**Wheeled reading companion robot**

**Who and why**
- Children's libraries and nurseries want a friendly robot that drives up to a child, shows a picture book and reads it aloud while it looks, nods and gestures.
- We build about 30 a year. It is a middle-priced product: cost counts, but after safety and looks.

**What it must do**
- Stand about 1,000 mm tall, like a four-year-old.
- Show a picture of at least 240 x 180 mm.
- Turn its head 50° or more each way, and nod through at least 15°.
- Raise each arm from hanging to level, with 0.1 kg in each hand.
- Drive at 0.4 m/s or more, indoors.
- Cross 10 mm door sills and 1:12 ramps.
- Run 4 hours on a charge, and recharge overnight (10 hours).

**Limits**
- At most 600 mm wide over everything, in any pose.
- At most 30 kg. Two staff carry it over steps, one of them by a handle.

**Safety around children**
- Stop from full speed before a stair edge, and stop on touching a person.
- Parked, stand a 10° tilt in any direction without tipping.
- Gaps between moving parts stay under 5 mm or over 12 mm throughout the motion.
- Staff can stop it at once, and can roll it away by hand when it is off.

**Loads it must survive undamaged**
- 100 N down on the head, when a child leans on it.
- 50 N on either hand, aside or down.
- 250 N upward on the handle.

**Must fit**
- A fanless mini computer with the VESA 75 pattern: four M4 holes, 75 x 75 mm.

---

**What the numbers ask**

I aim at 22 kg, well under the limit. A rough tally of the parts comes nearer 25 kg, so I use 25 kg, or 245 N, for all statics. The centre of mass should lie about 340 mm up and 25 mm ahead of the wheels.

Three cases shape the machine: a tall body that a child can push, a sill that a small wheel must climb, and a 50 N pull on a hand. That pull acts up to 385 mm from the shoulder, and 50 x 0.385 = 19 N m is far beyond any small servo.

**Standing still and still gripping**

Two driven wheels turn on the spot. With only one castor, in front, the body would tip backward at 245 x 0.025 = 6 N m, a light push on the face. So there is a castor at each end of the centre line, 163 mm from the axle.

Four rigid supports fail differently. At the foot of a 1:12 ramp the castors can leave the drive wheels up to 186 / 2 / 12 = 7.8 mm in the air. I therefore put both wheels on one trailing axle, pivoted 120 mm ahead of them. It rises 14 mm and drops 9 mm. Its weight and two gas struts press it down with 100 N. The struts lock when the wheel brakes close, so a parked robot is rigid.

The pivot is 75 mm high, so forward thrust adds 75 / 120 = 0.62 of itself to the tyres' load. At a 10 mm sill the front castor needs about 90 N. The tyres then carry 100 + 56 N and need a friction of 0.58; so do the 150 mm wheels when they climb the same edge. The motors give 3 N m rated and 6 N m peak, which is 80 and 160 N for the pair, so a sill takes a moment of overload. In reverse the effect turns round and grip falls to about 53 N at a friction of 0.8, so sills are crossed forwards only.

At 60 rpm the speed is 0.47 m/s.

**Seeing the edge in time**

Braking unloads the trailing axle. At a friction of 0.8 it holds 53 N, or 2.1 m/s². With 30 ms of lag an emergency stop from 0.47 m/s would take about 66 mm. At a friction of 0.4 the axle holds only 32 N, or 1.3 m/s², and the stop would take 101 mm. So the controller holds the wheels to 51 rpm, or 0.4 m/s, from which the robot stops in about 75 mm even on that floor. Four floor sensors on 41° wedges look outward and see an edge 86 mm before a castor reaches it. Four more stand outside the track, by the tyres.

Sixteen ultrasonic sensors ring the base. Near anything they see, the robot creeps at 0.1 m/s and needs up to 7 mm to stop. A 12 mm foam safety edge switches within 2 mm, but stands only 4 mm proud of the hard band above it. For an upright leg it must stand 2 + 7 = 9 mm proud.

**A frame inside, covers outside**

Self-supporting shells would need moulds and thick ribs. I use a metal frame instead: a 5 mm aluminium chassis, two 30 x 30 slotted posts and a bent 3 mm shoulder beam at 722 mm. A bulkhead across the backs of the posts carries the computer on its VESA 75 holes. Laser-cut and bent 5052 suits 30 sets a year, with threads tapped in jigs.

Injection tools would not pay back at this volume. Bell, bumper pan, chest and back are large and smooth, so they are vacuum formed in ABS, with walls of 3 to 3.2 mm, and the torso halves and pan have 3° of draft. Head, arms, side panels and bezels have bosses and undercuts, so they are printed in PA12 powder, mostly with 2.5 mm walls, and painted.

**The page on the chest**

A 13.3 inch wide-format panel is only about 166 mm high. The 4:3 panel of the same diagonal shows 270 x 203 mm, so I take that one.

**Shoulders that give way**

With 0.1 kg in the hand and about 0.85 kg of arm, the shoulder needs about 1.5 N m at its worst angle. The servo is rated at 1.6 and peaks at 4.7 N m. Mounted directly, it would take a child's 19 N m in its gears. Instead it sits in the torso and drives the arm by a 1:1 toothed belt and a friction clutch. Five disc springs press with 370 N on two linings of 12.3 mm mean radius, so at a friction of 0.32 the clutch slips at 2.9 N m. The arm then moves to a dowel stop, and an encoder after the clutch still knows its angle.

A sideways pull goes into the hollow 15 mm shaft. Its section modulus is 235 mm³, so 19.2 N m gives 82 MPa in 7075-T6. The 3 mm arm link works harder. Beside its upper cover screws, a section 32 mm wide takes 50 x 315 N mm, or about 330 MPa if the shell doesn't help. That rules out 5052, and the link is 7075-T6 too, which yields at about 500 MPa. The bent elbow adds a twist of 50 x 0.128 = 6.4 N m, which still has to be added to that stress. A milled bridge carries the load across the link's servo window.

**Elbows and neck**

The elbow needs about 0.45 N m and has a servo rated at 0.8, with a bearing on each side of the forearm. A fixed drum closes the crook as the arm bends.

The head tilts on pins near its centre of mass. The same servo holds the 2 kg head with up to 0.8 / 19.6 = 41 mm of imbalance, so no brake is needed. A lean of 100 N, 55 mm behind the axis, gives 5.5 N m; it pushes the head to its stops, where it becomes 120 N at 46 mm radius. Pan runs through a pair of acetal gears, so the neck's centre stays free for cables.

**Cables through the joints**

The elbow lead passes the shoulder shaft's 11 mm bore, plug included, and twists there. Head cables pass a 22 mm bore in the neck. Removable covers have leads with spare turns, so they are plugged in before they close.

**Bought parts and energy**

Motors with spring brakes, servos, castors, struts, screen, sensors and battery are bought. The pack holds 25.6 x 12 = 307 Wh; 60 W for 4 hours takes 240. At 2 A it charges in about 6.5 hours.

The stop button on the back cuts wheel and servo power. A second button beside the handle frees brakes and struts, even with the robot off.

**Building and opening it**

The chassis is built first, with axle, castors, battery, deck and posts. The skirt drops over the posts, then come bulkhead, shoulder beam, chest, arms and head. The back closes last. Four screws open the rear hatch to battery and fuses; four others drop the axle out with both motors.

**Check against the brief**

- Height: met, 1,000 mm with the head level and about 1,008 looking up.
- Width: met, about 569 mm over the hands.
- Mass: met on estimate, 22 to 25 kg as drawn. Two more castors, their larger base and any ballast come on top; to be weighed against the 30 kg. The second carrier has no grip yet; the base needs one.
- Picture: met, 270 x 203 mm.
- Head: turn met, 60° each way. The nod has 17° between the stops, but the drive keeps a degree off each, which leaves exactly 15°; to be tested.
- Arms: range met, to 100° from plumb. The shoulder needs about 1.5 of its rated 1.6 N m, and a contact strip of 0.1 / (9.81 x 0.385) = 0.026 kg on the hand would use up the rest; to be tested.
- Speed: met, 0.4 m/s as held for the stair edge; the motors could do 0.47.
- Sill and ramp: travel met; grip to be tested. A sill needs a friction of about 0.6 and cannot be crossed in reverse.
- Stair edge: met on paper at a friction of 0.4 or more, where a stop takes about 75 of the 86 mm. Slicker floors need a lower speed, and a hard stop nearly unloads the rear castor. To be tested.
- Stop on touch: missed at the bumper, whose edge must stand 9 mm proud and then be tested, and at the hands and upper arms. The hands reach past the base in front and have no touch sensor. Each needs a padded contact strip that closes the brakes; its weight, and a way for its lead through elbow and shoulder, have to be worked out. The upper arms stand 274 - 254 = 20 mm past the soft edge at each side, so in reverse they can touch a child first. The new base must carry that edge out past them.
- 10° tilt, parked: met, arctan(93 / 340) = 15°, or 13° with both arms raised.
- Finger gaps: met between arm and torso. With the arms 12 mm closer in, the gap would be 2 mm at the narrowest place, just above the shoulder's axis, and would widen downward through 5 to 12 mm. As they stand, it is at least 2 + 12 = 14 mm. Missed under the base, where 7.5 mm is left beside each tyre and 5 mm round the axle's plate. The wheel openings must leave over 12 mm all round, but then they run into the feet of the band's braces and leave about 13 mm of chassis outside the wheel; both have to be worked out with the new base, as has the gap round the plate. Under the chin and in the elbow's crook only about 12 mm is drawn; both need more room for tolerances.
- Head, hand and handle loads: the shaft is worked above. The link's twist, the elbow bridge with its M3 screws and the handle's brackets have to be worked out; then all are to be tested. Missed for 100 N on the head and 50 N down on a hand, which overload the servos of tilt and elbow until these have clutches, and for 50 N aside on a raised hand, which tips the robot.
- Run and charge: met on paper, 0.9 x 307 / 60 = 4.6 hours with a tenth kept for the brakes, and 6.5 hours; the 60 W are to be measured.
- Stop and VESA 75: met, one press cuts the drives and closes the brakes, and the bulkhead has four M4 clearance holes, 75 x 75 mm. How fast a raised arm sinks without power is to be tested.
- Rolling by hand: met while the battery has charge, missed with a flat battery or a blown main fuse, when the brakes stay shut. The release button needs a small battery and fuse of its own. Two brakes and two struts take 2 x 3.6 + 2 x 2.5 = 12 W; the cells for that, their place and the changeover have to be worked out.
- Cost: not costed; parts and work for 30 a year have to be priced.

Two more weaknesses remain. A steady diagonal push of about 23 N at the crown tips even the parked robot, and about 40 N sideways on a raised hand does the same. That is the price of castors on the centre line. Four near the corners must replace them, and ballast must make up any weight short of 25 kg. For 50 N at the highest hand, 920 mm up, every edge of the support must then lie at least 50 x 920 / 245 = 188 mm from the centre of mass; base, floor sensors and axle travel follow. Elbows, tilt and pan have no clutch, so a hard jerk goes through their servo gears. Even 50 N on a hand is 50 x 0.223 = 11 N m at the elbow, against a peak of 2.5. Each needs a slipping clutch, whose place has to be worked out.

The model below doesn't yet have the four castors with their base, its grip, wider soft edge and ballast, the wider gaps round wheels and axle plate, under the chin and in the elbows, the contact strips on the hands, the release button's own battery or the clutches in elbows, tilt and pan, and I hold back its release for every one of them.

design.py (build123d, millimetres) builds the pieces and their assembly, and ends with product, the parts list, where each made piece names the folder of its shop programs. Its other words: bodies: what moves as one, the first standing still; joins: how the copies of a body hold; joints: a tree, each at 0 in the pose drawn; holds_by: the pair that keeps a setting, or hand, or load; stops: copies that meet at the end of a range; loops: pins that close a linkage; couples: gears, screws, belts and cables; rolls: how it runs on the floor; cables: drawn only; order: each copy with the way it comes from, and how far; show: about six seconds of the product at work; along: threaded on before the wire is fixed; yearly: how many are made in a year; spec: the ratings, loads, sizes and flows of such a product; drives: what moves each axis; tools: tool points with their payload. Part 1 of 6:

FILE: design.py
"""Child-height reading robot on two driven wheels, with a pan-and-tilt head and two gesturing arms. It faces -y."""

import math
from contextlib import contextmanager
from functools import cache

from build123d import *


def sin(degrees):
    return math.sin(math.radians(degrees))


def cos(degrees):
    return math.cos(math.radians(degrees))


def square(x, y):
    """Four places, mirrored about both axes."""
    return [(x, y), (-x, y), (-x, -y), (x, -y)]


def pair(*places):
    """The places and their mirror images across x = 0."""
    return [(side * x, *rest) for side in (1, -1) for x, *rest in places]


def around(radius, *angles):
    return [(radius * cos(a), radius * sin(a)) for a in angles]


def bolts(circle, turn=0):
    """Four holes on a pitch circle."""
    return around(circle / 2, *[turn + a for a in (45, 135, 225, 315)])


# ---- General
SHEET = 3  # brackets and plates
PRINT_WALL = 2.5  # printed covers
SEAM = 0.3  # between neighbouring covers
BOND = 0.2  # glue line
LEAD_IN = 0.5  # chamfer on seats and shaft ends
CLEAR = {2.2: 2.7, 2.9: 3.4, 3: 3.4, 3.5: 4, 4: 4.5, 5: 5.5, 6: 6.6, 8: 9}  # clearance holes
PILOT = {2.2: 1.7, 2.9: 2.3, 3.5: 2.8}  # pilot holes for thread-forming screws
PCB = 1.6

# ---- Base covers
BASE_X, BASE_Y, BASE_R = 250, 226, 140  # half width, half depth and corner radius of the plan
CORNER_X, CORNER_Y = BASE_X - BASE_R, BASE_Y - BASE_R
BAND_Z0, BAND_Z1, BAND_T = 76, 127, 3
PAN_INSET, PAN_WALL, PAN_EDGE_R, DRAFT = 8, 3.2, 6.5, 3  # the pan lies behind the soft edge
PAN_SEAT_D, PAN_SEAT = 10, 0.5  # spot faces under its screws' heads, since a formed wall varies
EDGE_H, EDGE_T, EDGE_TOP_R, EDGE_LOW_R = 50, 12, 4, 9  # the dark skin of the bumper is a foam safety edge, and stands proud of the band
EDGE_JOINT, EDGE_LEAD, EDGE_LEAD_HOLE = 1, (64, 58), 10  # its ends meet at the rear, where its lead passes the pan's wall at x, z
BELL_WALL = 3.2
BELL_ROWS = [  # height, half width, half depth, corner radius
    (107, 250, 226, 140), (127, 249, 225, 139), (160, 246, 222, 136), (200, 239, 216, 133), (240, 225, 207, 130), (280, 204, 194, 124),
    (310, 183, 179, 116), (335, 162, 163, 107), (355, 141, 146, 96), (370, 121, 129, 84), (382, 100, 110, 70)]
BELL_HOLE, BELL_HOLE_Y, BELL_HOLE_R = (252, 144), -52, 20  # under the torso; the drive board comes out through it
ARCH_HALF, ARCH_TOP, ARCH_CROWN_R = 112, 298, 68
DISH_Y, DISH_Z, DISH_TILT = -214, 209, 11
DISH_D, DISH_FLOOR_D, DISH_DEPTH, DISH_RIM_R = 140, 100, 17, 12
DOME_D, DOME_RISE, DOME_T, DOME_SEAT = 88, 11, 2, 1.5
OBSTACLE_CAMERA, OBSTACLE_CAMERA_HOLES, OBSTACLE_LENSES, OBSTACLE_LENS_D = (36, 30, 14), pair((24, 0)), pair((9, 0)), 12
SONAR_Z, SONAR_D, SONAR_HOLE = 101, 34, 24
SONAR_FRONT_X, SONAR_SIDE_Y, SONAR_ANGLES = 85, 54, (25, 67)  # the angles run round a corner from the side
BLOCK_ANGLE, BLOCK_W, BLOCK_TOP, BLOCK_BOLT_R = 46, 36, 152, 113  # skirt blocks
BRACE_L, BRACE_W, BRACE_BOLT_X = 310, 20, 224  # a brace behind each side of the band
BRACE_RAILS = [(78, 85, 11), (117, 138, 9.5)]  # lower and upper edge of each rail, and how far in it reaches
BRACE_WEB = (64, 9)  # joins the rails between the side sonars: its width, and how far in it reaches
HATCH_SCREWS, HATCH_RIB = pair((52, 92), (42, 268)), 13  # the screws as x, z
HATCH_PANEL, HATCH_PANEL_Y, HATCH_PANEL_Z = (130, 44), 214, 168
SWITCH_X, SWITCH_HOLE, FUSE_HOLE, SOCKET_X, SOCKET_HOLE = -42, 23, 15, 42, 12
HATCH_VENTS, HATCH_VENT = [(0, z) for z in range(208, 249, 10)], (110, 4)

# ---- Chassis
CHASSIS_Z, CHASSIS_T, CHASSIS_INSET = 34, 5, 17
FLOOR_Z = CHASSIS_Z + CHASSIS_T
WHEEL_D, WHEEL_W, TRACK = 150, 35, 380
AXLE_Z, AXLE_D = WHEEL_D / 2, 12
MOTOR_X, MOTOR_BOSS, MOTOR_PCD, MOTOR_SHAFT, MOTOR_FLAT = 124, 22, 28, 8, 3  # face of a 36 mm planetary gearhead
BRACKET_SPAN, BRACKET_W, BRACKET_SCREWS = 42, 60, square(7, 22)
BRACKET_X, HOUSING_X = MOTOR_X + BRACKET_SPAN / 2, MOTOR_X + BRACKET_SPAN
COUPLING_X, COUPLING_L, COUPLING_D, COUPLING_SCREWS = 130, 30, 25, (6, 24)
AXLE_X, AXLE_COLLAR_X, HUB_X, HUB_END_X = 145, 187, 191, 207.5
KEY, KEY_X, KEY_DEPTH = (4, 12), 199, 2.5  # DIN 6885 A 4 x 4 x 12
CLIP_T, CLIP_GROOVE_D, CLIP_GROOVE_W = 1, 11.5, 1.1  # DIN 471 12 x 1
CASTOR_Y, CASTOR_H, CASTOR_TRAIL, CASTOR_WHEEL, CASTOR_SWING = 163, 70, 23, 50, 50
CASTOR_HOLES = square(24, 24)
BRIDGE_SPAN, BRIDGE_FOOT, BRIDGE_W, BRIDGE_SCREWS = 110, 26, 64, square(70, 20)
# The body stands on both castors. The drive wheels ride on one trailing axle, which its weight and two gas struts press down with 100 N; their thrust adds 0.6 of itself to that,
# so the 104 N that take the front castor over a square 13 mm sill ask a friction of 0.63. The axle rises 14 and drops 9, where that sill or a 1:12 ramp asks 13 and 7.5.
# The struts lock whenever the wheels' brakes close: parked, the robot is rigid on its four wheels. Under way they damp, and starts and stops are held to 1 m/s2.
PIVOT_Y, SWING_RANGE = -120, (-4.5, 7)  # the range is the rise of the axle
ROD_END_D, ROD_END_B, ROD_END_H, ROD_END_TAP = 8, 12, 36, 16  # female rod end M8: bore, ball width, height, thread
PIVOT_Z, PIVOT_SPACER = FLOOR_Z + ROD_END_H, (8.2, 10.5, 2)
AXLE_PLATE_Z, WING_Y, WING_SIDE, WING_SCREWS = 42, -64, 6, (-57, -39)  # a wing of the axle's plate lies under each swing arm
AXLE_PLATE_TOP = AXLE_PLATE_Z + CHASSIS_T
SWING_ARM_X, SWING_ARM_T = 122, 10  # its inner face
ROD_END_X = SWING_ARM_X + SWING_ARM_T + PIVOT_SPACER[2] + ROD_END_B / 2
BUFFER, TOE_Y, HEEL_Y = (12, 18, 4), -151, -80  # the arm's toe and heel land on buffers
STRUT_X, STRUT_Z, STRUT_L, STRUT_STROKE, STRUT_EYE_T = 136, 64, 160, 20, 6  # upright beside each spine post, at half of its stroke
STRUT_PIN_D, STRUT_PIN_L, STRUT_PIN_THREAD = 8, 10, 6  # ISO 7379 shoulder screw
STRUT_BLOCK, STRUT_BLOCK_SCREWS = (22, 60, 10), (18, 42)  # the screws count from the strut's upper pin
OPENING_GAP, OPENING_R, WHEEL_GAP = 5, 6, (7.5, 4)  # round the axle's plate, and beside and before a tyre
CHASSIS_WINDOWS, CHASSIS_HOLES = [((0, 0), (150, 190)), *[(at, (56, 80)) for at in pair((142, 55))]], (pair((150, 140)), 54)
RAIL_X, RAIL_T, RAIL_Y0, RAIL_Y1, RAIL_TAP = 95, 10, -66, 104, 10
RAIL_FEET, RAIL_TOPS = (-59, -44, 47, 96), (-54, 92)  # y of its screws
RAIL_HUMP, MOTOR_ARCH, PLATE_ARCH = (76, 8), (44, 112), (74, 68)  # width and rise of its hump; width and top of the arches over motor and plate
RAIL_WINDOWS = [((58, 91), (44, 30)), ((71, 53), (30, 14)), ((-45, 88), (22, 26))]  # the motor's cables pass the first
BATTERY, BATTERY_Y, BATTERY_Z, MAT = (167, 181, 77), 20, 123, (160, 140, 2)
TRAY, TRAY_T, TRAY_WINDOW = (2 * RAIL_X + RAIL_T, 170), 2, (84, 110)
RAIL_TOP = BATTERY_Z - MAT[2] - TRAY_T
STRAP_W, STRAP_T, STRAP_X, STRAP_NOTCH = 25, 1.2, 62, (27, 4)
POST_D, POST_L, POST_THREAD, POST_TAP = 14, 167, 5, 12
DECK, DECK_Z, DECK_POSTS = (270, 256), FLOOR_Z + POST_L, square(110, 115)
DECK_TOP = DECK_Z + SHEET
DECK_WINDOWS = [(0, (110, 44)), (-82, (88, 56)), (76, (78, 66))]  # y and size; air passes them and both boards
DECK_CABLE_HOLES, CABLE_HOLE = pair((105, -16)), 20
CLIFF_SENSOR = (22, 16, 12)
CLIFF_PLACES, CLIFF_HOLE, CLIFF_EARS = square(216, 104), 12, pair((15, 0))  # outside the track, ahead of and behind each tyre
WEDGE_X, WEDGE_Y, WEDGE_TILT = 112, 191, 41  # four more look outward, and see an edge 86 before a castor; a stop from 0.4 m/s takes 50 to 75
WEDGE_W, WEDGE_SEAT, WEDGE_SCREWS, WEDGE_HOLE, WEDGE_HOLE_Y = 40, (-8, 11), pair((15, -24)), 16, 5
PAN_SCREWS = pair((180, 100), (180, -100))
DRIVE_BOARD, DRIVE_BOARD_Y, POWER_BOARD, POWER_BOARD_Y = (120, 80), -82, (110, 100), 76
DRIVE_BOARD_HOLES, POWER_BOARD_HOLES, STANDOFF = square(55, 35), square(50, 45), 8
POWER_PLUGS = {"battery": (0, 42), "pack": (14, 43.5), "computer": (48, 29), "servos": (-48, -4), "wheels": (-32, -43), "control": (22, -43), "back": (48, 9), "charger": (40.5, 45),
               "frame": (-36, 43), "left brake": (48, -21), "left strut": (48, -32), "right brake": (-12, -43), "right strut": (-1, -43)}
DRIVE_PLUGS = {"power": (-22, 33), "control": (16, 33), "left motor": (53, 4), "right motor": (-53, 4), "sonars": (-42, -33), "computer": (41, -33), "edge": (42, -21),
               "floor 1": (8, -33), "floor 2": (-8, -33), "floor 3": (-24, -33), "floor 4": (24, -33)}
CONVERTER, CONVERTER_PLACES, CONVERTER_EARS = (64, 56, 22), pair((102, 50)), pair((38, 0))

# ---- Torso frame
SPINE, SPINE_X, SPINE_Y, SPINE_CORE, SPINE_THREAD, SPINE_TAP = 30, 105, -85, 6.8, 8, 20
SPINE_SLOT = [(4.1, 15), (4.1, 12.8), (8.3, 12.8), (8.3, 10.2), (4, 6)]  # half of a slot 8 in a 30 x 30 profile
SPINE_BACK = SPINE_Y + SPINE / 2
ANGLE_LEG, ANGLE_W, ANGLE_HOLE = 36, 28, 23
BEAM_Z, BEAM_X, BEAM_Y0, BEAM_Y1, BEAM_DROP = 722, 150, -102, 64, 88
BEAM_TOP = BEAM_Z + SHEET
BEAM_WINDOWS, BEAM_WINDOW = pair((55, 30)), (80, 40)
PANEL_BOSSES = pair((133, -80), (88, -4))
BULKHEAD = [(148, 425), (180, 622), (88, 622), (88, 690)]  # x, z of its left edge
BULKHEAD_BACK = SPINE_BACK + SHEET
HANDLE_Z, HANDLE_X, HANDLE, HANDLE_SEAT = 550, 75, (174, 22, 42), 8  # a bridge handle on the back, with holes 150 apart
HANDLE_WEB_X, HANDLE_FLANGES, HANDLE_BOLTS_V = 88, (30, 25), 60  # each of its brackets is a Z, from a spine post to the back
HANDLE_WEB, HANDLE_WEB_RIM, CLINCH_HOLE = (144, 36), 16, 8.7  # the web's height at each end, and what its window leaves
BULKHEAD_BOLTS = pair(*[(SPINE_X, HANDLE_Z + v) for v in (-HANDLE_BOLTS_V, HANDLE_BOLTS_V)])
BULKHEAD_WINDOWS = [((0, 658), (104, 50)), *[(at, (50, 84)) for at in pair((104, HANDLE_Z))], *[(at, (64, 32)) for at in pair((94, 456))]]
FLANK_LUGS, CHEST_BOSSES, BACK_POSTS = pair((141, 445), (165, 580)), pair((152, 530), (152, 610)), pair((72, 680))
COMPUTER, COMPUTER_Z, VESA = (115, 111, 36), 505, square(37.5, 37.5)  # VESA 75
MODULE, MODULE_EARS, AMPLIFIER_Z = (46, 30, 14), pair((28, 0)), 583
SERVO_HUB, SERVO_HUB_Z, SERVO_HUB_HOLES = (96, 52), 604, square(44, 22)
HUB_PLUGS = {"power": (15, -19), "computer": (-18, -21),
             **{name: (x, 21) for name, x in (("left shoulder", -32), ("left elbow", -18), ("pan", -6), ("tilt", 6), ("right elbow", 18), ("right shoulder", 32))},
             "left encoder": (-44, 4), "right encoder": (44, 4)}
CLAMP_D, CLAMP_WALL, CLAMP_LEGS, CLAMP_REACH, BULKHEAD_CLAMP = 5, 1.2, 2.6, 10.5, (-70, 606)  # P-clip of the head's cable: bore, band, both legs, and from screw to cable

# ---- Torso covers
WAIST_Z, TORSO_WALL = 347, 3
TORSO_SIDE, TORSO_CROWN, TORSO_CORNER = [(137, -30), (178, 185), (200, 403)], 420, 66  # front outline, measured from the waist
CHEST = Plane((0, -72, WAIST_Z), (1, 0, 0), (0, -cos(3), -sin(3)))  # the seams on each side of the yellow panels
BACK = Plane((0, -4, WAIST_Z), (-1, 0, 0), (0, cos(7), -sin(7)))
CHEST_Y, BACK_Y = -180, BULKHEAD_BACK + POST_L + TORSO_WALL
CHEST_PROFILE, CHEST_EDGE_R = [(-119, 280), (CHEST_Y, 570)], 58  # y, z of the belly
BACK_PROFILE, BACK_EDGE_R = [(66, 280), (BACK_Y, 540)], 54
CHEST_HEM, BACK_HEM = [(0, 54), (147, 10)], [(62, 48), (147, 12)]  # lower edges on the seams' planes: where each leaves the level, and where it ends
LIP = 7  # overlap of the covers
SCREEN, SCREEN_Y, SCREEN_Z = (270, 203), -152, 597  # lit area of a 13.3 inch 4:3 panel
SCREEN_OPENING, SCREEN_R = (292, 209), 10
SCREEN_CASE, SCREEN_TABS, SCREEN_TAB_T = (286, 218, 12), square(70, 117), 1.5
GRILLE = Plane((0, -166, 736), (1, 0, 0), (0, -cos(40), sin(40)))
LOBE_X, LOBE_D, BAR_W, BAR_RISE = 109, 50, 13, 11
GRILLE_HOLE, GRILLE_PITCH = 2.5, 5.5
SPEAKER_D, SPEAKER_SEAT = 40, -10
BELLY = Plane((0, -169, 446), (1, 0, 0), (0, -cos(10), -sin(10)))
PORTS, PORT_SLOT, PORT_DEPTH, PORT_BEVEL = [(-24, 62, 50), (53, 44, 32)], 18, 8, 4  # x, diameter and lens of the large and the small one
PORT_MID, PORT_PITCH = (PORTS[0][0] + PORTS[1][0]) / 2, PORTS[1][0] - PORTS[0][0]
PORT_SCREWS = [(19, 16), (19, -16)]
STOP_Z, STOP_HOLE, STOP_TRAVEL = 668, 22.3, 5  # panel hole of a 22 mm stop button
RELEASE, RELEASE_D, RELEASE_HOLE, RELEASE_TRAVEL = (62, 590), 19, 19.2, 2.5  # the brakes' release button, under a thumb on the handle; x counts as seen from the rear
BACK_PLUG_Z, CHEST_PLUG_Z, COVER_PLUG = 632, 675, (30, 14, 10)  # the leads of a cover end in one plug
FAN, FAN_T, FAN_Z, FAN_HOLES = 60, 15, 585, square(25, 25)
FAN_SLOTS, FAN_SLOT_W = [(-18, 34), (-9, 50), (0, 54), (9, 50), (18, 34)], 5  # height and length of each

# ---- Bus servos
SERVO_L, SERVO_W, SERVO_UP, SERVO_DOWN, SERVO_EARS_L, SERVO_EAR_T = 41, 20.5, 8, 20.5, 54.5, 2.5
SERVO_MID = -10.25  # the case's middle, from the output
SERVO_HOLES = [(SERVO_MID + x, y) for x, y in square(24.75, 5)]
SERVO_WINDOW, SERVO_SOCKET_Z = (SERVO_L + 1, SERVO_W + 1), -16.5  # a servo can be set 0.4 each way, for backlash
HORN_D, HORN_T, HORN_Z, HORN_PCD = 25, 3, 13, 16

# ---- Shoulders
SHOULDER_Y, SHOULDER_Z = -33, 670
SHOULDER_POSE, SHOULDER_RANGE = 20, (0, 100)  # forward of plumb; within the stops of shoulder and elbow a hand stays over 12 from bell and head
SHAFT_D, SHAFT_BORE, SHAFT_FLAT, SHAFT_X, SHAFT_COLLAR_X = 15, 11, 6.5, 98, 223.5  # the bore passes the elbow's plug
SHAFT_FLANGE_D, SHAFT_FLANGE_T, SHAFT_PILOT, SHAFT_PCD, SHAFT_THREAD_L = 46, 8, 16, 30, 9.5
STOP_PIN_D, SHOULDER_PIN_R, SHOULDER_PIN_L, NOTCH_R, NOTCH_DEPTH, NOTCH_MID = 5, 17.5, 16, 14.5, 7, 45  # a dowel in the shaft's flange runs in a notch of the housing
HOUSING_TURN = -sum(SHOULDER_RANGE) / 2  # brings the notch round to the arm's range
LINER_L, LINER_BORE, LINER_FLANGE = 12, 6, (15, 1.5)  # a slit bush goes over the lead and into each end of the shaft, after the plug has passed
BEAM_IN = BEAM_X - SHEET
PULLEY_TEETH, BELT_PITCH, BELT_TEETH, BELT_W, PULLEY_W = 24, 5, 45, 9, 12.7  # HTD 5M
BELT_CENTRES = (BELT_TEETH - PULLEY_TEETH) * BELT_PITCH / 2
SERVO_PLATE_X = BEAM_IN - SHEET
PULLEY_X = SERVO_PLATE_X - HORN_Z
BELT_TAKE_UP, SERVO_PLATE, SERVO_PLATE_U = 2.5, (64, 68), 10  # each servo slides on a plate of its own, to tension the belt
SERVO_CLAMPS, STRAP_POSTS, STRAP_POST_L = [(u, v) for u in (-13, 30) for v in (19, -19)], [(0, 27), (0, -27)], 30  # about the servo's output
PULLEY_WEB, PULLEY_BEARING, PULLEY_BEARING_Z = 2.5, (15, 24, 5), HORN_Z + 4.7  # a bearing in the belt's plane takes its pull off the servo
CLUTCH_D, LINING_T, CLUTCH_NUT_T = 36, 1.5, 5
DISC_SPRINGS, DISC_SPRING_H, SPRING_GUIDE = 5, 1.6, (SHAFT_D + 0.1, 16, 7.5)  # in series, on a sleeve
RING_HUB, ENCODER_RING = (SHAFT_D + 0.2, 18, BEAM_IN - PULLEY_X - LINING_T - SHEET), (32, 8.5)  # the hub carries the clutch's thrust; the encoder's ring is bonded on it, outside the stack
READER_HOLES = [(-28, 9), (-28, -9)]

# ---- Arms
UPPER_ARM, ARM_X, ARM_W, ARM_EDGE_R = 180, 210, 64, 4  # at least 14 is left for a finger between arm and torso
ARM_OUTLINE = (57, 37, UPPER_ARM, 480, -560)  # radius at each joint, length, radius of the front and of the hollow rear edge
SHOULDER_RING, ELBOW_RING = (83, 60, 9), (52, 32, 5)  # outside, inside, depth
CAP_T, CAP_HOLE, CAP_LEG, CAP_BARB = 2, 50, 10, 0.7  # hole, legs and barbs
LINK_X, LINK_W = 233.5, 30
ARM_SCREWS = [(48, 30), (48, -24), (112, 27), (112, -17)]
ELBOW_POSE, ELBOW_RANGE = 76, (35, 90)
FOREARM, FOREARM_X, FOREARM_W, FOREARM_EDGE_R, CHEEK = 165, 240, 48, 9, 4.5
FOREARM_OUTLINE = (33.5, 23, FOREARM, -1400, -700)
# Angles at the elbow count from the wrist toward the front. The hub's opening stays under the shell's rear wall and over the guard's drum
HUB_BORE_R, HUB_OPENING, SCOOP_END, ELBOW_PLAY = 30.5, (50, 208), (48, 33), 0.7
WRAP_END, DRUM_SWEEP, GUARD_WALL = 306, (75, 146), 2
CROOK, CROOK_FLOOR = 44, 17.5  # the crook's upper wall and floor, from the axis: 12 is left for a finger when the elbow is fully bent
ELBOW_PIN_R, ELBOW_PIN_L, LINK_END_R, GUARD_SCREWS = 24, 45, 27.5, [(-4, 19), (-4, -19)]  # a dowel through both cheeks runs in a notch of the link
HORN_BEARING = (HORN_D, 32, 4)  # bearing 6705 round the horn
BRIDGE_H, BRIDGE_L, BRIDGE_B, BRIDGE_ROOF = 22, 58, 20, 4  # elbow idler
STUB, HAND_SCREW_U = (16, 28, 30), 9
HAND_U, HAND_D, HAND_BORE, HAND_TIP, HAND_ROOT, HAND_ROLL, HAND_DROOP, CUFF = 58, 84, 58, 30, 46, 9, 6, 22

# ---- Neck
NECK_Y, NECK_D, PAN_RANGE = -50, 44, (-60, 60)
SLEEVE_D, SLEEVE_BORE, SLEEVE_COLLAR_Z, YOKE_Z, YOKE_PCD = 30, 22, 760, 812, 34
GEAR_MODULE, GEAR_TEETH, GEAR_W, GEAR_HUB_D, BACKLASH = 1.5, 32, 8, 40, 0.15
GEAR_CENTRES, GEAR_Z, NECK_GEAR_L = GEAR_MODULE * GEAR_TEETH, BEAM_Z - HORN_Z - GEAR_W, 11
SLEEVE_FLAT, NECK_NUT = 13.5, (SLEEVE_D, 45, 7)  # two flats drive gear and dog, and a KM6 nut sets the bearings' end play
SLEEVE_Z, PAN_DOG_Z = GEAR_Z - NECK_NUT[2] - 1, GEAR_Z + NECK_GEAR_L
DOG_W, PAN_STOP_R, PAN_STOP = 10, 42, (5.3, 10, 10)  # the dog's finger, and bore, outside and length of its stops
PAN_STOP_ANGLE = 180 - PAN_RANGE[1] - 5 - math.degrees(math.asin((DOG_W + PAN_STOP[1]) / 2 / PAN_STOP_R))  # 5 degrees past the range
PAN_STOPS = around(PAN_STOP_R, PAN_STOP_ANGLE, -PAN_STOP_ANGLE)
TILT_Y, TILT_Z, TILT_RANGE = -78, 871, (-7, 10)  # at its stops 16 is left under the nape and over 12 under the chin; a lean of 100 N on the crown bends the nape down by about 1
TILT_STOP_R, TILT_STOP, TILT_SLOT_W = 46, (4.3, 8, 8), 8.6  # a steel sleeve on each cheek of the yoke runs in a slot of the head's bracket
TILT_HUB_D, TILT_HUB_L, TILT_HUB_FLANGE, TILT_HUB_PCD, TILT_HUB_SCREW_Z = 16, 10, (32, 2), 24, 6
YOKE_X, YOKE_Y0, YOKE_Y1, YOKE_TOP, YOKE_CLAMP = 38, -50, 25, 14, (43, -34)
TILT_PIN_D, TILT_PIN_FLAT, TILT_SPACERS, CHEEK_X = 8, 3, 18, 41
TILT_SERVO_X = YOKE_X - SHEET - TILT_SPACERS - SERVO_EAR_T
TILT_BEARING_X = YOKE_X - 4  # F688, 5 wide with a flange of 1

# ---- Head, measured from the tilt axis
HEAD_SIDE, HEAD_CROWN, HEAD_TOP_R, HEAD_LOW_R = [(129, -83), (160, 19), (155, 87)], 110, 32, 20
HEAD_REAR, HEAD_SEAM = [(92, -101), (170, 0), (193, 129)], [(64, -101), (120, 0), (146, 129)]  # y, z
HEAD_FRONT_R, HEAD_REAR_R, FACE_INSET, FACE_T = 7.5, 18, 8, 3
FACE = Plane((0, -75, 0), (1, 0, 0), (0, -cos(4), sin(4)))
CAMERA = Plane((0, -73, 108), (1, 0, 0), (0, -cos(6), sin(6)))
NAPE = Plane((0, 60, -83), (1, 0, 0), (0, -sin(9), cos(9)))  # clears the shoulders when the head looks up
BARREL_D, BARREL_L, CAMERA_D, CAMERA_L = 43, 105, 34, 24
EAR_TAB_W, EAR_TAB_R, EAR_D, EAR_DISC_D, EAR_X = 62, 14, 44, 32, 151
EYE_X, EYE_V, EYE_RIM_D, EYE_D, EYE_DEPTH = 81, 30, 79, 60, 8
MASK_LOBE_R, MASK_TOP, MASK_NOTCH, MASK_T = 50, 85, -5, 6
NOSE_SLOTS, NOSE_SLOT, NOSE_V = (-5.5, 5.5), (28, 5), 14
MOUTH_R, MOUTH_V, MOUTH_LEDS, MOUTH_STEP = 154, -50, 10, 5.3
LEDS = [(x, y + MOUTH_R + MOUTH_V) for x, y in around(MOUTH_R, *[270 + (k - (MOUTH_LEDS - 1) / 2) * MOUTH_STEP for k in range(MOUTH_LEDS)])]
MOUTH_BOARD, MOUTH_BOARD_V, MOUTH_SCREWS, BAFFLE_T = (160, 40), -40, pair((73, -48), (35, -28)), 5.5
EYE_BOARD, EYE_BOARD_V, EYE_SCREWS, EYE_BOARD_DEPTH = (206, 56), 33, pair((28, 38)), 15
MOUTH_PLUGS, EYE_PLUG = {"hub": (-53, 13), "eyes": (53, 13)}, (12, 18)
EAR_DISC_T = 2
MIC_D, MIC_L = 9.7, 4.5
CROSSBAR_Y, CROSSBAR_H, CROSSBAR_T, HEAD_SCREWS, HEAD_HUB_X = -37, 56, 6, square(64, 18), -116
WEB_X, WEB_T, WEB_HOLES, WEB_HOLE = 76, 3, [(-12, 60), (-22, -48)], 20  # a web beside each bracket ties the crossbar to crown and floor; y, z of its holes for leads
WEB_EDGE = [(55, -83), (14, -40), (14, 26), (44, 70), (135, 96)]  # y, z of its rear edge
CAP_SCREWS = pair((124, 132, 76), (104, 72, -66))  # x, y of the joint face, z

# Flanged bearing housings: bearing (bore, outside, width), length, spigot, flange diameter and thickness, body, pitch circle
AXLE_HOUSING = dict(bearing=(12, 28, 8), length=AXLE_COLLAR_X - HOUSING_X + SHEET, spigot=34, flange=54, thick=5, body=36, pcd=45)
SHOULDER_HOUSING = dict(bearing=(15, 24, 5), length=SHAFT_COLLAR_X - BEAM_IN, spigot=29, flange=57, thick=7, body=40, pcd=48)
NECK_HOUSING = dict(bearing=(30, 42, 7), length=SLEEVE_COLLAR_Z - BEAM_Z, spigot=48, flange=70, thick=7, body=50, pcd=60)

UP = (Align.CENTER, Align.CENTER, Align.MIN)
DOWN = (Align.CENTER, Align.CENTER, Align.MAX)
CUT, KEEP = Mode.SUBTRACT, Mode.INTERSECT
FAR = 600  # a cut that goes right through


# ======== Shared features

def section(profile):
    """The half section of a round piece, from (diameter, height) pairs."""
    with BuildSketch(Plane.XZ) as half:
        Polygon(*[(d / 2, z) for d, z in profile], align=None)
    return half.sketch


def pins(places, d, z0, z1, mode=Mode.ADD, on=Plane.XY):
    """Round bosses or holes from z0 to z1, at places on a plane."""
    with Locations(*[on.location * Pos(x, y, min(z0, z1)) for x, y in places]):
        Cylinder(d / 2, abs(z1 - z0), align=UP, mode=mode)


def rod(d, z0, z1, mode=Mode.ADD, on=Plane.XY):
    pins([(0, 0)], d, z0, z1, mode, on)


def slab(outline, z0, z1, on=Plane.XY):
    """A tool body: the outline from z0 to z1 above a plane."""
    with BuildPart() as tool:
        extrude(on.offset(z0) * outline, z1 - z0, dir=on.z_dir)
    return tool.part


def grown(outline, by):
    with BuildSketch() as sketch:
        add(outline)
        if by:
            offset(amount=by)
    return sketch.sketch


def oblong(length, width, radius, at=(0, 0)):
    with BuildSketch() as sketch:
        with Locations(at):
            RectangleRounded(length, width, radius)
    return sketch.sketch


def folded(path, t):
    """The section of a sheet piece with square bends of inside radius t, from the corners of its centre line."""
    points = [Vector(p) for p in path]
    lefts = [(b - a).normalized().rotate(Axis.Z, 90) * (t / 2) for a, b in zip(points, points[1:])]
    shifts = [lefts[0], *(a + b for a, b in zip(lefts, lefts[1:])), lefts[-1]]
    with BuildSketch(Plane.XZ) as sketch:
        Polygon(*[p - s for p, s in zip(points, shifts)], *[p + s for p, s in zip(points, shifts)][::-1], align=None)
        for k in range(1, len(points) - 1):
            inward = shifts[k] * math.copysign(1, lefts[k - 1].cross(lefts[k]).Z)
            for corner, radius in ((points[k] + inward, t), (points[k] - inward, 2 * t)):
                fillet(sketch.vertices().sort_by_distance(corner)[0], radius)
    return sketch.sketch


def hat(span, height, foot, t):
    """Centre line of a top-hat section that stands on z = 0; span and height are outside sizes."""
    x, top = (span - t) / 2, height - t / 2
    return [(-span / 2 - foot, t / 2), (-x, t / 2), (-x, top), (x, top), (x, t / 2), (span / 2 + foot, t / 2)]


def channel(span, end):
    """Centre line of a U whose web lies on z = 0 and whose legs end at a height; span is its outside width."""
    x = (span - SHEET) / 2
    return [(-x, end), (-x, SHEET / 2), (x, SHEET / 2), (x, end)]


def barrel(side, crown, top_r, low_r=0):
    """A front outline with bowed sides, a crowned top and round corners."""
    with BuildSketch() as outline:
        with BuildLine():
            ThreePointArc(*side)
            ThreePointArc(*[(-x, y) for x, y in side])
            ThreePointArc(side[2], (0, crown), (-side[2][0], side[2][1]))
            Line(*pair(side[0]))
        make_face()
        fillet(outline.vertices().group_by(Axis.Y)[-1], top_r)
        if low_r:
            fillet(outline.vertices().group_by(Axis.Y)[0], low_r)
    return outline.sketch


def limb(r1, r2, length, upper, lower):
    """Two round ends along x, joined by tangent arcs; a negative radius is hollow."""
    def tangent(radius, side):
        d1, d2 = abs(radius - r1), abs(radius - r2)
        x = (d1 * d1 - d2 * d2 + length * length) / (2 * length)
        centre = Vector(x, -side * math.copysign(math.sqrt(d1 * d1 - x * x), radius))
        return [centre + (Vector(u, 0) - centre).normalized() * abs(radius) for u in (0, length / 2, length)]

    top, low = tangent(upper, 1), tangent(lower, -1)
    with BuildSketch() as outline:
        with BuildLine():
            ThreePointArc(*top)
            ThreePointArc(*low)
            ThreePointArc(top[0], (-r1, 0), low[0])
            ThreePointArc(top[2], (length + r2, 0), low[2])
        make_face()
    return outline.sketch


def toward_back(y):
    """A plane across the robot at y, drawn on in (x, z); its normal points to the front."""
    return Plane.XZ.offset(-y)


# ======== Base covers

def plan(inset):
    return oblong(2 * (BASE_X - inset), 2 * (BASE_Y - inset), BASE_R - inset)


@cache
def bell_body(inset=0):
    """The bell's skin, or a surface that lies inset under it."""
    def step(k, size):
        below, above = BELL_ROWS[max(k - 1, 0)], BELL_ROWS[min(k + 1, len(BELL_ROWS) - 1)]
        return inset * math.hypot(1, (size(above) - size(below)) / (above[0] - below[0]))

    with BuildPart() as bell:
        for k, (z, a, b, r) in enumerate(BELL_ROWS):
            da, db = step(k, lambda row: row[1]), step(k, lambda row: row[2])
            corner = step(k, lambda row: (row[1] + row[2] - 2 * row[3]) * cos(45) + row[3])
            dr = ((da + db) * cos(45) - corner) / (2 * cos(45) - 1)
            with BuildSketch(Plane.XY.offset(z)):
                RectangleRounded(2 * (a - da), 2 * (b - db), r - dr)
        loft()
        if inset > 0:
            split(bisect_by=Plane.XY.offset(BELL_ROWS[-1][0] - inset), keep=Keep.BOTTOM)
        elif inset < 0:
            extrude(bell.faces().sort_by(Axis.Z)[-1], -inset)
    return bell.part


@cache
def skirt_body(inset=0, low=BAND_Z0 + SEAM):
    """Bell and sensor band as one body; inset counts from their inner faces, and 0 gives the skin."""
    with BuildPart() as skirt:
        add(bell_body(inset and BELL_WALL + inset))
        split(bisect_by=Plane.XY.offset(BAND_Z1 + bool(inset)), keep=Keep.TOP)
        add(slab(plan(inset and BAND_T + inset), low, BAND_Z1 + bool(inset) * -1))
        if inset:
            add(slab(plan(BELL_WALL + inset + 1.5), BAND_Z1 - 1, BAND_Z1 + 1))
    return skirt.part


def arch_outline(grow=0):
    """The arch in (x, z): upright across the band, then flanks that run into a round crown."""
    drop, crown = ARCH_TOP - ARCH_CROWN_R - BAND_Z1, ARCH_CROWN_R
    flank = (drop ** 2 + ARCH_HALF ** 2 - crown ** 2) / (2 * (ARCH_HALF - crown))
    angle = math.degrees(math.asin(drop / (flank - crown)))
    points = [(x + ARCH_HALF - flank, z + BAND_Z1) for x, z in around(flank + grow, 0, angle / 2, angle)]
    with BuildSketch() as outline:
        with BuildLine():
            ThreePointArc(*points)
            ThreePointArc(*[(-x, z) for x, z in points])
            ThreePointArc(points[2], (0, ARCH_TOP + grow), (-points[2][0], points[2][1]))
            Polyline(points[0], *pair((points[0][0], 0)), (-points[0][0], BAND_Z1))
        make_face()
    return outline.sketch


def arch_tool(grow, side):
    """The arch, drawn through the front (side 1) or the rear (side -1) of the skirt."""
    return slab(arch_outline(grow), side * BASE_Y / 2, side * FAR / 2, Plane.XZ)


def make_bell():
    with BuildPart() as bell:
        add(bell_body())
        split(bisect_by=Plane.XY.offset(BAND_Z1), keep=Keep.TOP)
        add(bell_body(BELL_WALL), mode=CUT)
        add([arch_tool(0, 1), arch_tool(0, -1)], mode=CUT)  # the rear one is for the hatch
        add(slab(oblong(*BELL_HOLE, BELL_HOLE_R, (0, BELL_HOLE_Y)), ARCH_TOP, FAR), mode=CUT)
    return bell.part


PAN_Z = CHASSIS_Z - PAN_WALL
BLOCK_BOLTS = square(CORNER_X + BLOCK_BOLT_R * cos(BLOCK_ANGLE), CORNER_Y + BLOCK_BOLT_R * sin(BLOCK_ANGLE))
SKIRT_BOLTS = BLOCK_BOLTS + pair((BRACE_BOLT_X, 0))
SPINES, RAIL_BOLTS, TRAY_SCREWS = pair((SPINE_X, SPINE_Y)), pair(*[(RAIL_X, y) for y in RAIL_FEET]), pair(*[(RAIL_X, y) for y in RAIL_TOPS])
ROD_ENDS, CASTOR_PLACES = pair((ROD_END_X, PIVOT_Y)), [(0, -CASTOR_Y), (0, CASTOR_Y)]
CHASSIS_SCREWS = [(x, y + at) for _, at in CASTOR_PLACES for x, y in BRIDGE_SCREWS] + PAN_SCREWS
WEDGE_HOLES = square(WEDGE_X, WEDGE_Y + WEDGE_HOLE_Y)
PAN_HOLES = [  # screws and screw tips, screw heads and floor sensors
    (SKIRT_BOLTS + CHASSIS_SCREWS, CLEAR[5]), (DECK_POSTS + RAIL_BOLTS + CLIFF_PLACES, CLIFF_HOLE), (SPINES + ROD_ENDS + WEDGE_HOLES, WEDGE_HOLE)]
WING_X0, WING_X1 = SWING_ARM_X - WING_SIDE, SWING_ARM_X + SWING_ARM_T + WING_SIDE
WELL_X0, WELL_X1 = ((TRACK + side * WHEEL_W) / 2 + side * WHEEL_GAP[0] for side in (-1, 1))
WELL_Y, OPENING_Y, OPENING_WING = WHEEL_D / 2 + WHEEL_GAP[1], BRACKET_W / 2 + OPENING_GAP, (WING_X0 - OPENING_GAP, WING_Y - OPENING_GAP)


def mirrored(half):
    """A whole outline from the corners of its half at +x."""
    return [*half, *[(-x, y) for x, y in half[::-1]]]


def axle_opening():
    """The axle comes up through pan and chassis with both wheels on."""
    (x, y), step = OPENING_WING, WELL_Y + OPENING_WING[1]
    with BuildSketch() as opening:
        Polygon(*mirrored([(x, -OPENING_Y), (x, y), (WELL_X0 - step, y), (WELL_X0, -WELL_Y), (WELL_X1, -WELL_Y), (WELL_X1, WELL_Y), (WELL_X0, WELL_Y), (WELL_X0, OPENING_Y)]), align=None)
        fillet(opening.vertices(), OPENING_R)
    return opening.sketch


def drafted(inset, top, bottom):
    """A body with the bumper's draft, which lies inset under the band's skin at their seam."""
    with BuildPart() as body:
        extrude(Plane.XY.offset(top) * plan(inset - (top - BAND_Z0) * sin(DRAFT) / cos(DRAFT)), top - bottom, dir=(0, 0, -1), taper=DRAFT)
    return body.part


def pan_body(inset, top):
    """The pan's skin, or its inside, carried up to a height."""
    with BuildPart() as pan:
        add(drafted(PAN_INSET + inset, top, PAN_Z + inset))
        fillet(pan.faces().sort_by(Axis.Z)[0].edges(), PAN_EDGE_R - inset)
    return pan.part


def make_bumper():
    with BuildPart() as pan:
        add(pan_body(0, BAND_Z0))
        add(pan_body(PAN_WALL, BAND_Z1), mode=CUT)
        add(slab(axle_opening(), 0, FLOOR_Z), mode=CUT)
        for places, d in ((CASTOR_PLACES, 2 * CASTOR_SWING), *PAN_HOLES):
            pins(places, d, 0, FLOOR_Z, CUT)
        pins(SKIRT_BOLTS + PAN_SCREWS, PAN_SEAT_D, 0, PAN_Z + PAN_SEAT, CUT)
        pins([EDGE_LEAD], EDGE_LEAD_HOLE, -CASTOR_Y, -BASE_Y, CUT, Plane.XZ)
    return pan.part


BAND_H = BAND_Z1 - BAND_Z0 - SEAM - BOND
BAND_SWEEP = math.degrees(math.acos((ARCH_HALF - CORNER_X) / BASE_R))
SONAR_V = SONAR_Z - BAND_Z0 - SEAM - BAND_H / 2
BAND_PORTS = [  # on the outer face of the band, which lies along x with its bends turned up
    *[Plane((x, SONAR_V, 0), (1, 0, 0), (0, 0, -1)) for x in (SONAR_SIDE_Y, -SONAR_SIDE_Y)],
    *[Plane((s * (CORNER_Y + BASE_R * sin(a)), SONAR_V, BASE_R * (1 - cos(a))), (cos(a), 0, s * sin(a)), (s * sin(a), 0, -cos(a))) for s in (1, -1) for a in SONAR_ANGLES]]


def make_sensor_band():
    with BuildPart() as band:
        Box(2 * CORNER_Y, BAND_H, BAND_T, align=UP)
        for side in (1, -1):
            with BuildSketch(Plane.YZ.offset(side * CORNER_Y)):
                Rectangle(BAND_H, BAND_T, align=(Align.CENTER, Align.MIN))
            revolve(axis=Axis((side * CORNER_Y, 0, BASE_R), (0, -side, 0)), revolution_arc=BAND_SWEEP)
        for port in BAND_PORTS:
            rod(SONAR_HOLE, -10, 2, CUT, port)
    return band.part


def prop_section(face, top):
    """How a skirt block or brace steps in from the band's inner face, over the pan's rim, to its foot on the chassis; as (distance, z)."""
    ledge = BRACE_RAILS[0][0]
    return [(face - 32, FLOOR_Z), (face - 12, FLOOR_Z), (face - 10, ledge), (face + 1, ledge), (face + 1, top), (face - 9, top), (face - 19, ledge + 8), (face - 32, FLOOR_Z + 16)]


def make_skirt_block():
    """Bonded across the seam of band and bell; its foot stands on the chassis. Drawn about the corner's centre."""
    with BuildPart() as block:
        revolve(section([(2 * r, z) for r, z in prop_section(BASE_R - BAND_T - BOND, BLOCK_TOP)]), Axis.Z)
        with Locations((BASE_R, 0)):
            Box(BASE_R, BLOCK_W, FAR, mode=KEEP)
        add(Rot(0, 0, -BLOCK_ANGLE) * Pos(-CORNER_X, -CORNER_Y) * skirt_body(BOND, CHASSIS_Z), mode=KEEP)
        pins([(BLOCK_BOLT_R, 0)], 6, FLOOR_Z, FLOOR_Z + 13, CUT)  # for an M5 insert
    return block.part


def make_band_brace():
    """Its rails are bonded along the band's lower edge and across its seam with the bell; its foot stands on the chassis, outside the wheel."""
    with BuildPart() as brace:
        with BuildSketch(Plane.XZ):
            Polygon(*prop_section(BASE_X - BAND_T - BOND, BRACE_RAILS[-1][1]), align=None)
        extrude(amount=BRACE_W / 2, both=True)
        add([slab(plan(0) - plan(depth), z0, z1) for z0, z1, depth in BRACE_RAILS])
        add(slab(oblong(2 * BRACE_WEB[1], BRACE_WEB[0], 4, (BASE_X, 0)), BRACE_RAILS[0][1], BRACE_RAILS[1][0]))
        with Locations((BASE_X, 0)):
            Box(BASE_R, BRACE_L, FAR, mode=KEEP)
        add(skirt_body(BOND, CHASSIS_Z), mode=KEEP)
        pins([(BRACE_BOLT_X, 0)], 6, FLOOR_Z, FLOOR_Z + 13, CUT)  # for an M5 insert
    return brace.part


def arch_plate(side):
    """What fills the arch: flush with bell and band, with two sonar ports."""
    with BuildPart() as plate:
        add(skirt_body() & arch_tool(-SEAM, side))
        add(skirt_body(BOND, CHASSIS_Z), mode=CUT)
        pins(pair((SONAR_FRONT_X, SONAR_Z)), SONAR_HOLE, side * (BASE_Y - 10), side * FAR, CUT, Plane.XZ)
    return plate.part


def arch_flange(side, inner):
    """A rim that is bonded behind the edge of the arch's opening."""
    with BuildPart() as flange:
        add(skirt_body(BOND, BAND_Z0 + 2) & arch_tool(10, side))
        add([skirt_body(BOND + PRINT_WALL + 1, CHASSIS_Z), arch_tool(inner, side)], mode=CUT)
    return flange.part


DISH = Plane((0, DISH_Y, DISH_Z), (1, 0, 0), (0, -cos(DISH_TILT), sin(DISH_TILT)))
DISH_BACK = -DISH_DEPTH - 4
DOME_R = (DOME_D ** 2 / 4 + DOME_RISE ** 2) / (2 * DOME_RISE)


def dome_body(inset=0, below=0):
    """The dome's skin, or a surface inset under it, down to a depth under its seat."""
    top, radius = DOME_RISE + DOME_T - inset, DOME_R - inset
    with BuildPart() as dome:
        with BuildSketch(Plane.XZ):
            with BuildLine():
                crown = TangentArc((0, top), (math.sqrt(radius ** 2 - (radius - top - below) ** 2), -below), tangent=(1, 0))
                Polyline(crown @ 1, (0, -below), crown @ 0)
            make_face()
        revolve(axis=Axis.Z)
    return dome.part


def make_arch():
    flare = (DISH_D - DISH_FLOOR_D) / (DISH_DEPTH - 2)
    with BuildPart() as arch:
        add(skirt_body() & arch_tool(-SEAM, 1))
        add(skirt_body(BOND + 1, CHASSIS_Z), mode=CUT)
        add(arch_flange(1, -6))
        with BuildPart() as bowl:
            with Locations(DISH.offset(DISH_BACK)):
                Cone(DISH_FLOOR_D / 2 + 1, DISH_FLOOR_D / 2 + 1 + flare * 15, 30, align=UP)
            add(bell_body(1.5), mode=KEEP)
        with Locations(DISH.offset(-DISH_DEPTH)):
            Cone(DISH_FLOOR_D / 2, DISH_FLOOR_D / 2 + flare * 15, 30, align=UP, mode=CUT)
        dish = arch.faces().filter_by(GeomType.CONE).sort_by_distance(DISH.origin)[0]
        fillet(dish.edges().filter_by(GeomType.BSPLINE), DISH_RIM_R)
        rod(DOME_D + 2 * BOND, -DISH_DEPTH - DOME_SEAT - BOND, 0, CUT, DISH)  # seat of the dome
        add(slab(plan(-1) - plan(1.6), BAND_Z1 - 0.8, BAND_Z1) & arch_tool(1, 1), mode=CUT)  # the band's seam runs on across the arch
        pins(OBSTACLE_CAMERA_HOLES, 8, DISH_BACK - 6, DISH_BACK + 1, on=DISH)
        pins(OBSTACLE_CAMERA_HOLES, PILOT[2.9], DISH_BACK - 6, DISH_BACK + 1.2, CUT, DISH)
        with BuildPart() as septum:  # keeps the projector's light from the lens beside it
            add(slab(oblong(2, 40, 0.5), -DISH_DEPTH - DOME_SEAT - 1, 0, DISH))
            add(DISH.offset(-DISH_DEPTH - DOME_SEAT - SEAM) * dome_body(DOME_T, 2), mode=KEEP)
        pins(OBSTACLE_LENSES, OBSTACLE_LENS_D + 3, DISH_BACK - 1, 0, CUT, DISH)
        pins(pair((SONAR_FRONT_X, SONAR_Z)), SONAR_HOLE, BASE_Y - 10, FAR, CUT, Plane.XZ)
        pins(pair((SONAR_FRONT_X, SONAR_Z)), SONAR_D + 2, BASE_Y - 10, BASE_Y - BAND_T, CUT, Plane.XZ)
    return arch.part


def make_dome():
    """Formed from cast acrylic that is black to the eye and clear to infrared."""
    with BuildPart() as dome:
        add(dome_body())
        add(dome_body(DOME_T), mode=CUT)
        rod(DOME_D, 0, DOME_D, KEEP)
    return dome.part


HATCH_SEATS = [(x, BASE_Y - 4 if z < BAND_Z1 else 192, z) for x, z in HATCH_SCREWS]  # where the screw heads bear


def make_hatch():
    """The rear arch, with main switch, fuse, charging socket and the air inlet."""
    panel = toward_back(HATCH_PANEL_Y)
    with BuildPart() as hatch:
        add(arch_plate(-1))
        add(slab(oblong(HATCH_PANEL[0] + 6, HATCH_PANEL[1] + 6, 9, (0, HATCH_PANEL_Z)), -20, SHEET, panel) & bell_body(1.5))
        add(slab(oblong(*HATCH_PANEL, 6, (0, HATCH_PANEL_Z)), -20, 0, panel), mode=CUT)
        for x, d in ((SWITCH_X, SWITCH_HOLE), (0, FUSE_HOLE), (SOCKET_X, SOCKET_HOLE)):
            pins([(x, HATCH_PANEL_Z)], d + 0.2, -1, 5, CUT, panel)
        for at in HATCH_VENTS:
            add(slab(oblong(*HATCH_VENT, 1.9, at), -20, 30, panel), mode=CUT)
        for x, y, z in HATCH_SEATS:
            with BuildPart() as well:
                pins([(x, z)], 13, -15, SHEET, on=toward_back(y))
                add(skirt_body(), mode=KEEP)
            pins([(x, z)], 8.5, -20, 0, CUT, toward_back(y))
            pins([(x, z)], CLEAR[4], 0, 10, CUT, toward_back(y))
        pins(pair((SONAR_FRONT_X, SONAR_Z)), SONAR_D + 2, 10 - BASE_Y, BAND_T - BASE_Y, CUT, Plane.XZ)
    return hatch.part

def make_hatch_frame():
    """Bonded behind the rear opening; the battery passes between its sill and its lintel."""
    with BuildPart() as frame:
        add(skirt_body(BOND, BAND_Z0 + 2) & arch_tool(10, -1))
        add(skirt_body(BOND + HATCH_RIB, CHASSIS_Z), mode=CUT)
        add(skirt_body(BOND + PRINT_WALL + 1, CHASSIS_Z) & arch_tool(10 - PRINT_WALL, -1), mode=CUT)  # leaves a rib round its outer edge
        with BuildSketch(Plane.XZ) as opening:
            add(arch_outline(-1))
            Rectangle(FAR, 2 * (BAND_Z0 + 8), mode=CUT)
        extrude(amount=-FAR, mode=CUT)
        for x, y, z in HATCH_SEATS:
            root = BAND_Z0 + 2 if z < BAND_Z1 else ARCH_TOP + 4
            with BuildPart() as lug:
                add(slab(oblong(14, abs(root - z) + 7, 3, (x, (root + z + math.copysign(7, z - root)) / 2)), SHEET, SHEET + 9, toward_back(y)))
                add(slab(oblong(14, 5, 1, (x, root + 2.5)), -20, SHEET + 1, toward_back(y)))
                add(skirt_body(BOND + 0.5, CHASSIS_Z), mode=KEEP)
            pins([(x, z)], 5, 0, 20, CUT, toward_back(y))  # for an M4 insert
    return frame.part


# ======== Chassis and wheel drives

SENSOR_TAPS = [(x, y + u) for x, y in CLIFF_PLACES for u, _ in CLIFF_EARS] + [at for u, v in WEDGE_SCREWS for at in square(WEDGE_X + u, WEDGE_Y + v)]
CHASSIS_TAPS = [(CHASSIS_SCREWS, 5), (SENSOR_TAPS, 3)]  # places and thread


def make_chassis():
    with BuildPart() as chassis:
        with BuildSketch() as outline:
            add(plan(CHASSIS_INSET))
            with Locations((0, -CASTOR_Y - CASTOR_SWING), (0, CASTOR_Y + CASTOR_SWING)):
                SlotCenterToCenter(2 * CASTOR_SWING, 2 * CASTOR_SWING, rotation=90, mode=CUT)
            fillet(outline.vertices().filter_by(lambda v: abs(v.X) < CASTOR_SWING + 1 and abs(v.Y) > CASTOR_Y + 1), 3)
            add([axle_opening(), *[oblong(*size, 10, at) for at, size in CHASSIS_WINDOWS]], mode=CUT)
        extrude(amount=CHASSIS_T)
        for places, d in (*CHASSIS_TAPS, CHASSIS_HOLES, (SKIRT_BOLTS + DECK_POSTS + RAIL_BOLTS, CLEAR[5]), (SPINES + ROD_ENDS, CLEAR[8]), (CLIFF_PLACES, CLIFF_HOLE), (WEDGE_HOLES, WEDGE_HOLE)):
            pins(places, d, 0, CHASSIS_T, CUT)
    return chassis.part


AXLE_PLATE_TAPS = pair(*[(BRACKET_X + x, y) for x, y in BRACKET_SCREWS])
WING_BOLTS = pair(*[(SWING_ARM_X + SWING_ARM_T / 2, y) for y in WING_SCREWS])


def make_axle_plate():
    """Carries both wheel drives, and ties the swing arms together against roll."""
    half = BRACKET_W / 2
    with BuildPart() as plate:
        with BuildSketch() as outline:
            Polygon(*mirrored([(WING_X0, -half), (WING_X0, WING_Y), (WING_X1, WING_Y), (HOUSING_X, -half), (HOUSING_X, half)]), align=None)
            fillet(outline.vertices(), 3)
        extrude(amount=CHASSIS_T)
        pins(AXLE_PLATE_TAPS, 5, 0, CHASSIS_T, CUT)  # tapped
        pins(WING_BOLTS, CLEAR[5], 0, CHASSIS_T, CUT)
    return plate.part


def sole(y, angle):
    """The stretch of a swing arm's lower edge that lies flat on the buffer at y when the axle has risen by an angle, as (y, z)."""
    return [Vector(PIVOT_Y, PIVOT_Z) + Vector(y + side * BUFFER[1] / 2 - PIVOT_Y, FLOOR_Z + BUFFER[2] - PIVOT_Z).rotate(Axis.Z, -angle) for side in (-1, 1)]


def make_swing_arm():
    """Leads from a rod end to the axle's plate, and carries a strut's lower pin; toe and heel are the axle's stops. Its x and y are the robot's y and z."""
    toe, heel, end, boss = sole(TOE_Y, SWING_RANGE[1]), sole(HEEL_Y, SWING_RANGE[0]), -BRACKET_W / 2 - 2, 11
    with BuildPart() as arm:
        with BuildSketch() as outline:
            Polygon(*toe, (PIVOT_Y, PIVOT_Z - 15), *heel, (WING_Y, AXLE_PLATE_TOP), (end, AXLE_PLATE_TOP), (end, AXLE_PLATE_TOP + 16), (SPINE_Y, STRUT_Z + boss),
                    (PIVOT_Y - 2, PIVOT_Z + boss + 4), toe[0] + (0, 7), align=None)
            fillet(outline.vertices().filter_by(lambda v: abs(v.X - PIVOT_Y) < boss), boss)
        extrude(amount=SWING_ARM_T)
        pins([(PIVOT_Y, PIVOT_Z)], ROD_END_D, 0, SWING_ARM_T, CUT)  # tapped, as are the next
        pins([(SPINE_Y, STRUT_Z)], STRUT_PIN_THREAD, 0, SWING_ARM_T, CUT)
        pins([(y, SWING_ARM_T / 2) for y in WING_SCREWS], 5, -AXLE_PLATE_TOP - RAIL_TAP, -AXLE_PLATE_TOP, CUT, Plane.XZ)
    return arm.part


def make_strut_block():
    """Clamped on the outer slot of a spine post; its origin is the strut's upper pin."""
    width, length, thick = STRUT_BLOCK
    with BuildPart() as block:
        add(slab(oblong(width, length, 6, (0, length / 2 - 10)), 0, thick))
        rod(STRUT_PIN_THREAD, 0, thick, CUT)  # tapped
        pins([(0, v) for v in STRUT_BLOCK_SCREWS], CLEAR[5], 0, thick, CUT)
    return block.part


def make_rail():
    """Bridges the chassis's opening over a motor and the axle's plate, and carries the battery's tray. Its x and y are the robot's y and z."""
    half, rise = RAIL_HUMP[0] / 2, RAIL_HUMP[1]
    with BuildPart() as rail:
        with BuildSketch():
            Polygon((RAIL_Y0, FLOOR_Z), (RAIL_Y1, FLOOR_Z), (RAIL_Y1, RAIL_TOP), *mirrored([(half, RAIL_TOP), (half - 2 * rise, RAIL_TOP + rise)]), (RAIL_Y0, RAIL_TOP), align=None)
            with Locations((0, FLOOR_Z)):
                SlotOverall(2 * (MOTOR_ARCH[1] - FLOOR_Z), MOTOR_ARCH[0], rotation=90, mode=CUT)
                RectangleRounded(PLATE_ARCH[0], 2 * (PLATE_ARCH[1] - FLOOR_Z), 2, mode=CUT)
            add([oblong(*size, 6, at) for at, size in RAIL_WINDOWS], mode=CUT)
        extrude(amount=RAIL_T)
        pins([(y, RAIL_T / 2) for y in RAIL_FEET], 5, -FLOOR_Z - RAIL_TAP, -FLOOR_Z, CUT, Plane.XZ)  # tapped, as are the next
        pins([(y, RAIL_T / 2) for y in RAIL_TOPS], 5, -RAIL_TOP, RAIL_TAP - RAIL_TOP, CUT, Plane.XZ)
    return rail.part


WEDGE_FACE = Plane((0, *WEDGE_SEAT), (1, 0, 0), (0, -sin(WEDGE_TILT), cos(WEDGE_TILT)))


def make_sensor_wedge():
    """Tilts a floor sensor to look outward, toward +y."""
    foot, toe = WEDGE_SCREWS[0][1] - 4, WEDGE_HOLE / 2
    low, high = (Vector(WEDGE_SEAT) + Vector(v, 0).rotate(Axis.Z, WEDGE_TILT) for v in ((SHEET - WEDGE_SEAT[1]) / sin(WEDGE_TILT), CLIFF_SENSOR[1] / 2))
    with BuildPart() as wedge:
        with BuildSketch(Plane.YZ):
            Polygon((foot, 0), (toe, 0), (toe, SHEET), high, low, (foot, SHEET), align=None)
        extrude(amount=WEDGE_W / 2, both=True)
        rod(CLIFF_HOLE, -30, 1, CUT, WEDGE_FACE)
        pins(CLIFF_EARS, PILOT[2.9], -8, 0, CUT, WEDGE_FACE)
        pins(WEDGE_SCREWS, CLEAR[3], 0, SHEET, CUT)
    return wedge.part


BRACKET_PATH = channel(BRACKET_SPAN, AXLE_Z - AXLE_PLATE_TOP + AXLE_HOUSING["flange"] / 2)
BRACKET_AXIS = Plane((0, 0, AXLE_Z - AXLE_PLATE_TOP), (0, 1, 0), (1, 0, 0))


def make_drive_bracket():
    with BuildPart() as bracket:
        extrude(folded(BRACKET_PATH, SHEET), BRACKET_W / 2, both=True)
        fillet(bracket.edges().filter_by(Axis.X).group_by(Axis.Z)[-1], 8)
        rod(MOTOR_BOSS + 0.2, -BRACKET_SPAN, 0, CUT, BRACKET_AXIS)
        pins(bolts(MOTOR_PCD), CLEAR[3], -BRACKET_SPAN, 0, CUT, BRACKET_AXIS)
        rod(AXLE_HOUSING["spigot"] + 0.2, 0, BRACKET_SPAN, CUT, BRACKET_AXIS)
        pins(bolts(AXLE_HOUSING["pcd"]), 3, 0, BRACKET_SPAN, CUT, BRACKET_AXIS)  # tapped
        pins(BRACKET_SCREWS, CLEAR[5], 0, SHEET, CUT)
    return bracket.part


def housing_profiles(bearing, length, spigot, flange, thick, body, pcd):
    """Outside and bore of a housing, from its spigot's end: an H7 seat at each end, and a shoulder for the outer rings between them."""
    seat, width, c = bearing[1], bearing[2], LEAD_IN
    outside = [(spigot - 2 * c, 0), (spigot, c), (spigot, SHEET), (flange, SHEET), (flange, SHEET + thick), (body, SHEET + thick), (body, length - c), (body - 2 * c, length)]
    bore = [(seat + 2 * c, 0), (seat, c), (seat, width), (seat - 3, width), (seat - 3, length - width), (seat, length - width), (seat, length - c), (seat + 2 * c, length)]
    return outside, bore


def housing(sizes, hole):
    outside, bore = housing_profiles(**sizes)
    with BuildPart() as part:
        revolve(section(outside + bore[::-1]), Axis.Z)
        pins(bolts(sizes["pcd"]), hole, SHEET, SHEET + sizes["thick"], CUT)
    return part.part


def make_axle_housing():
    return housing(AXLE_HOUSING, CLEAR[3])


AXLE_END = HUB_END_X - 0.5 - AXLE_X
AXLE_GROOVE = HOUSING_X - SHEET - AXLE_X - CLIP_GROOVE_W
AXLE_FLAT, AXLE_FLAT_L, AXLE_TAP = 5, 13, 12
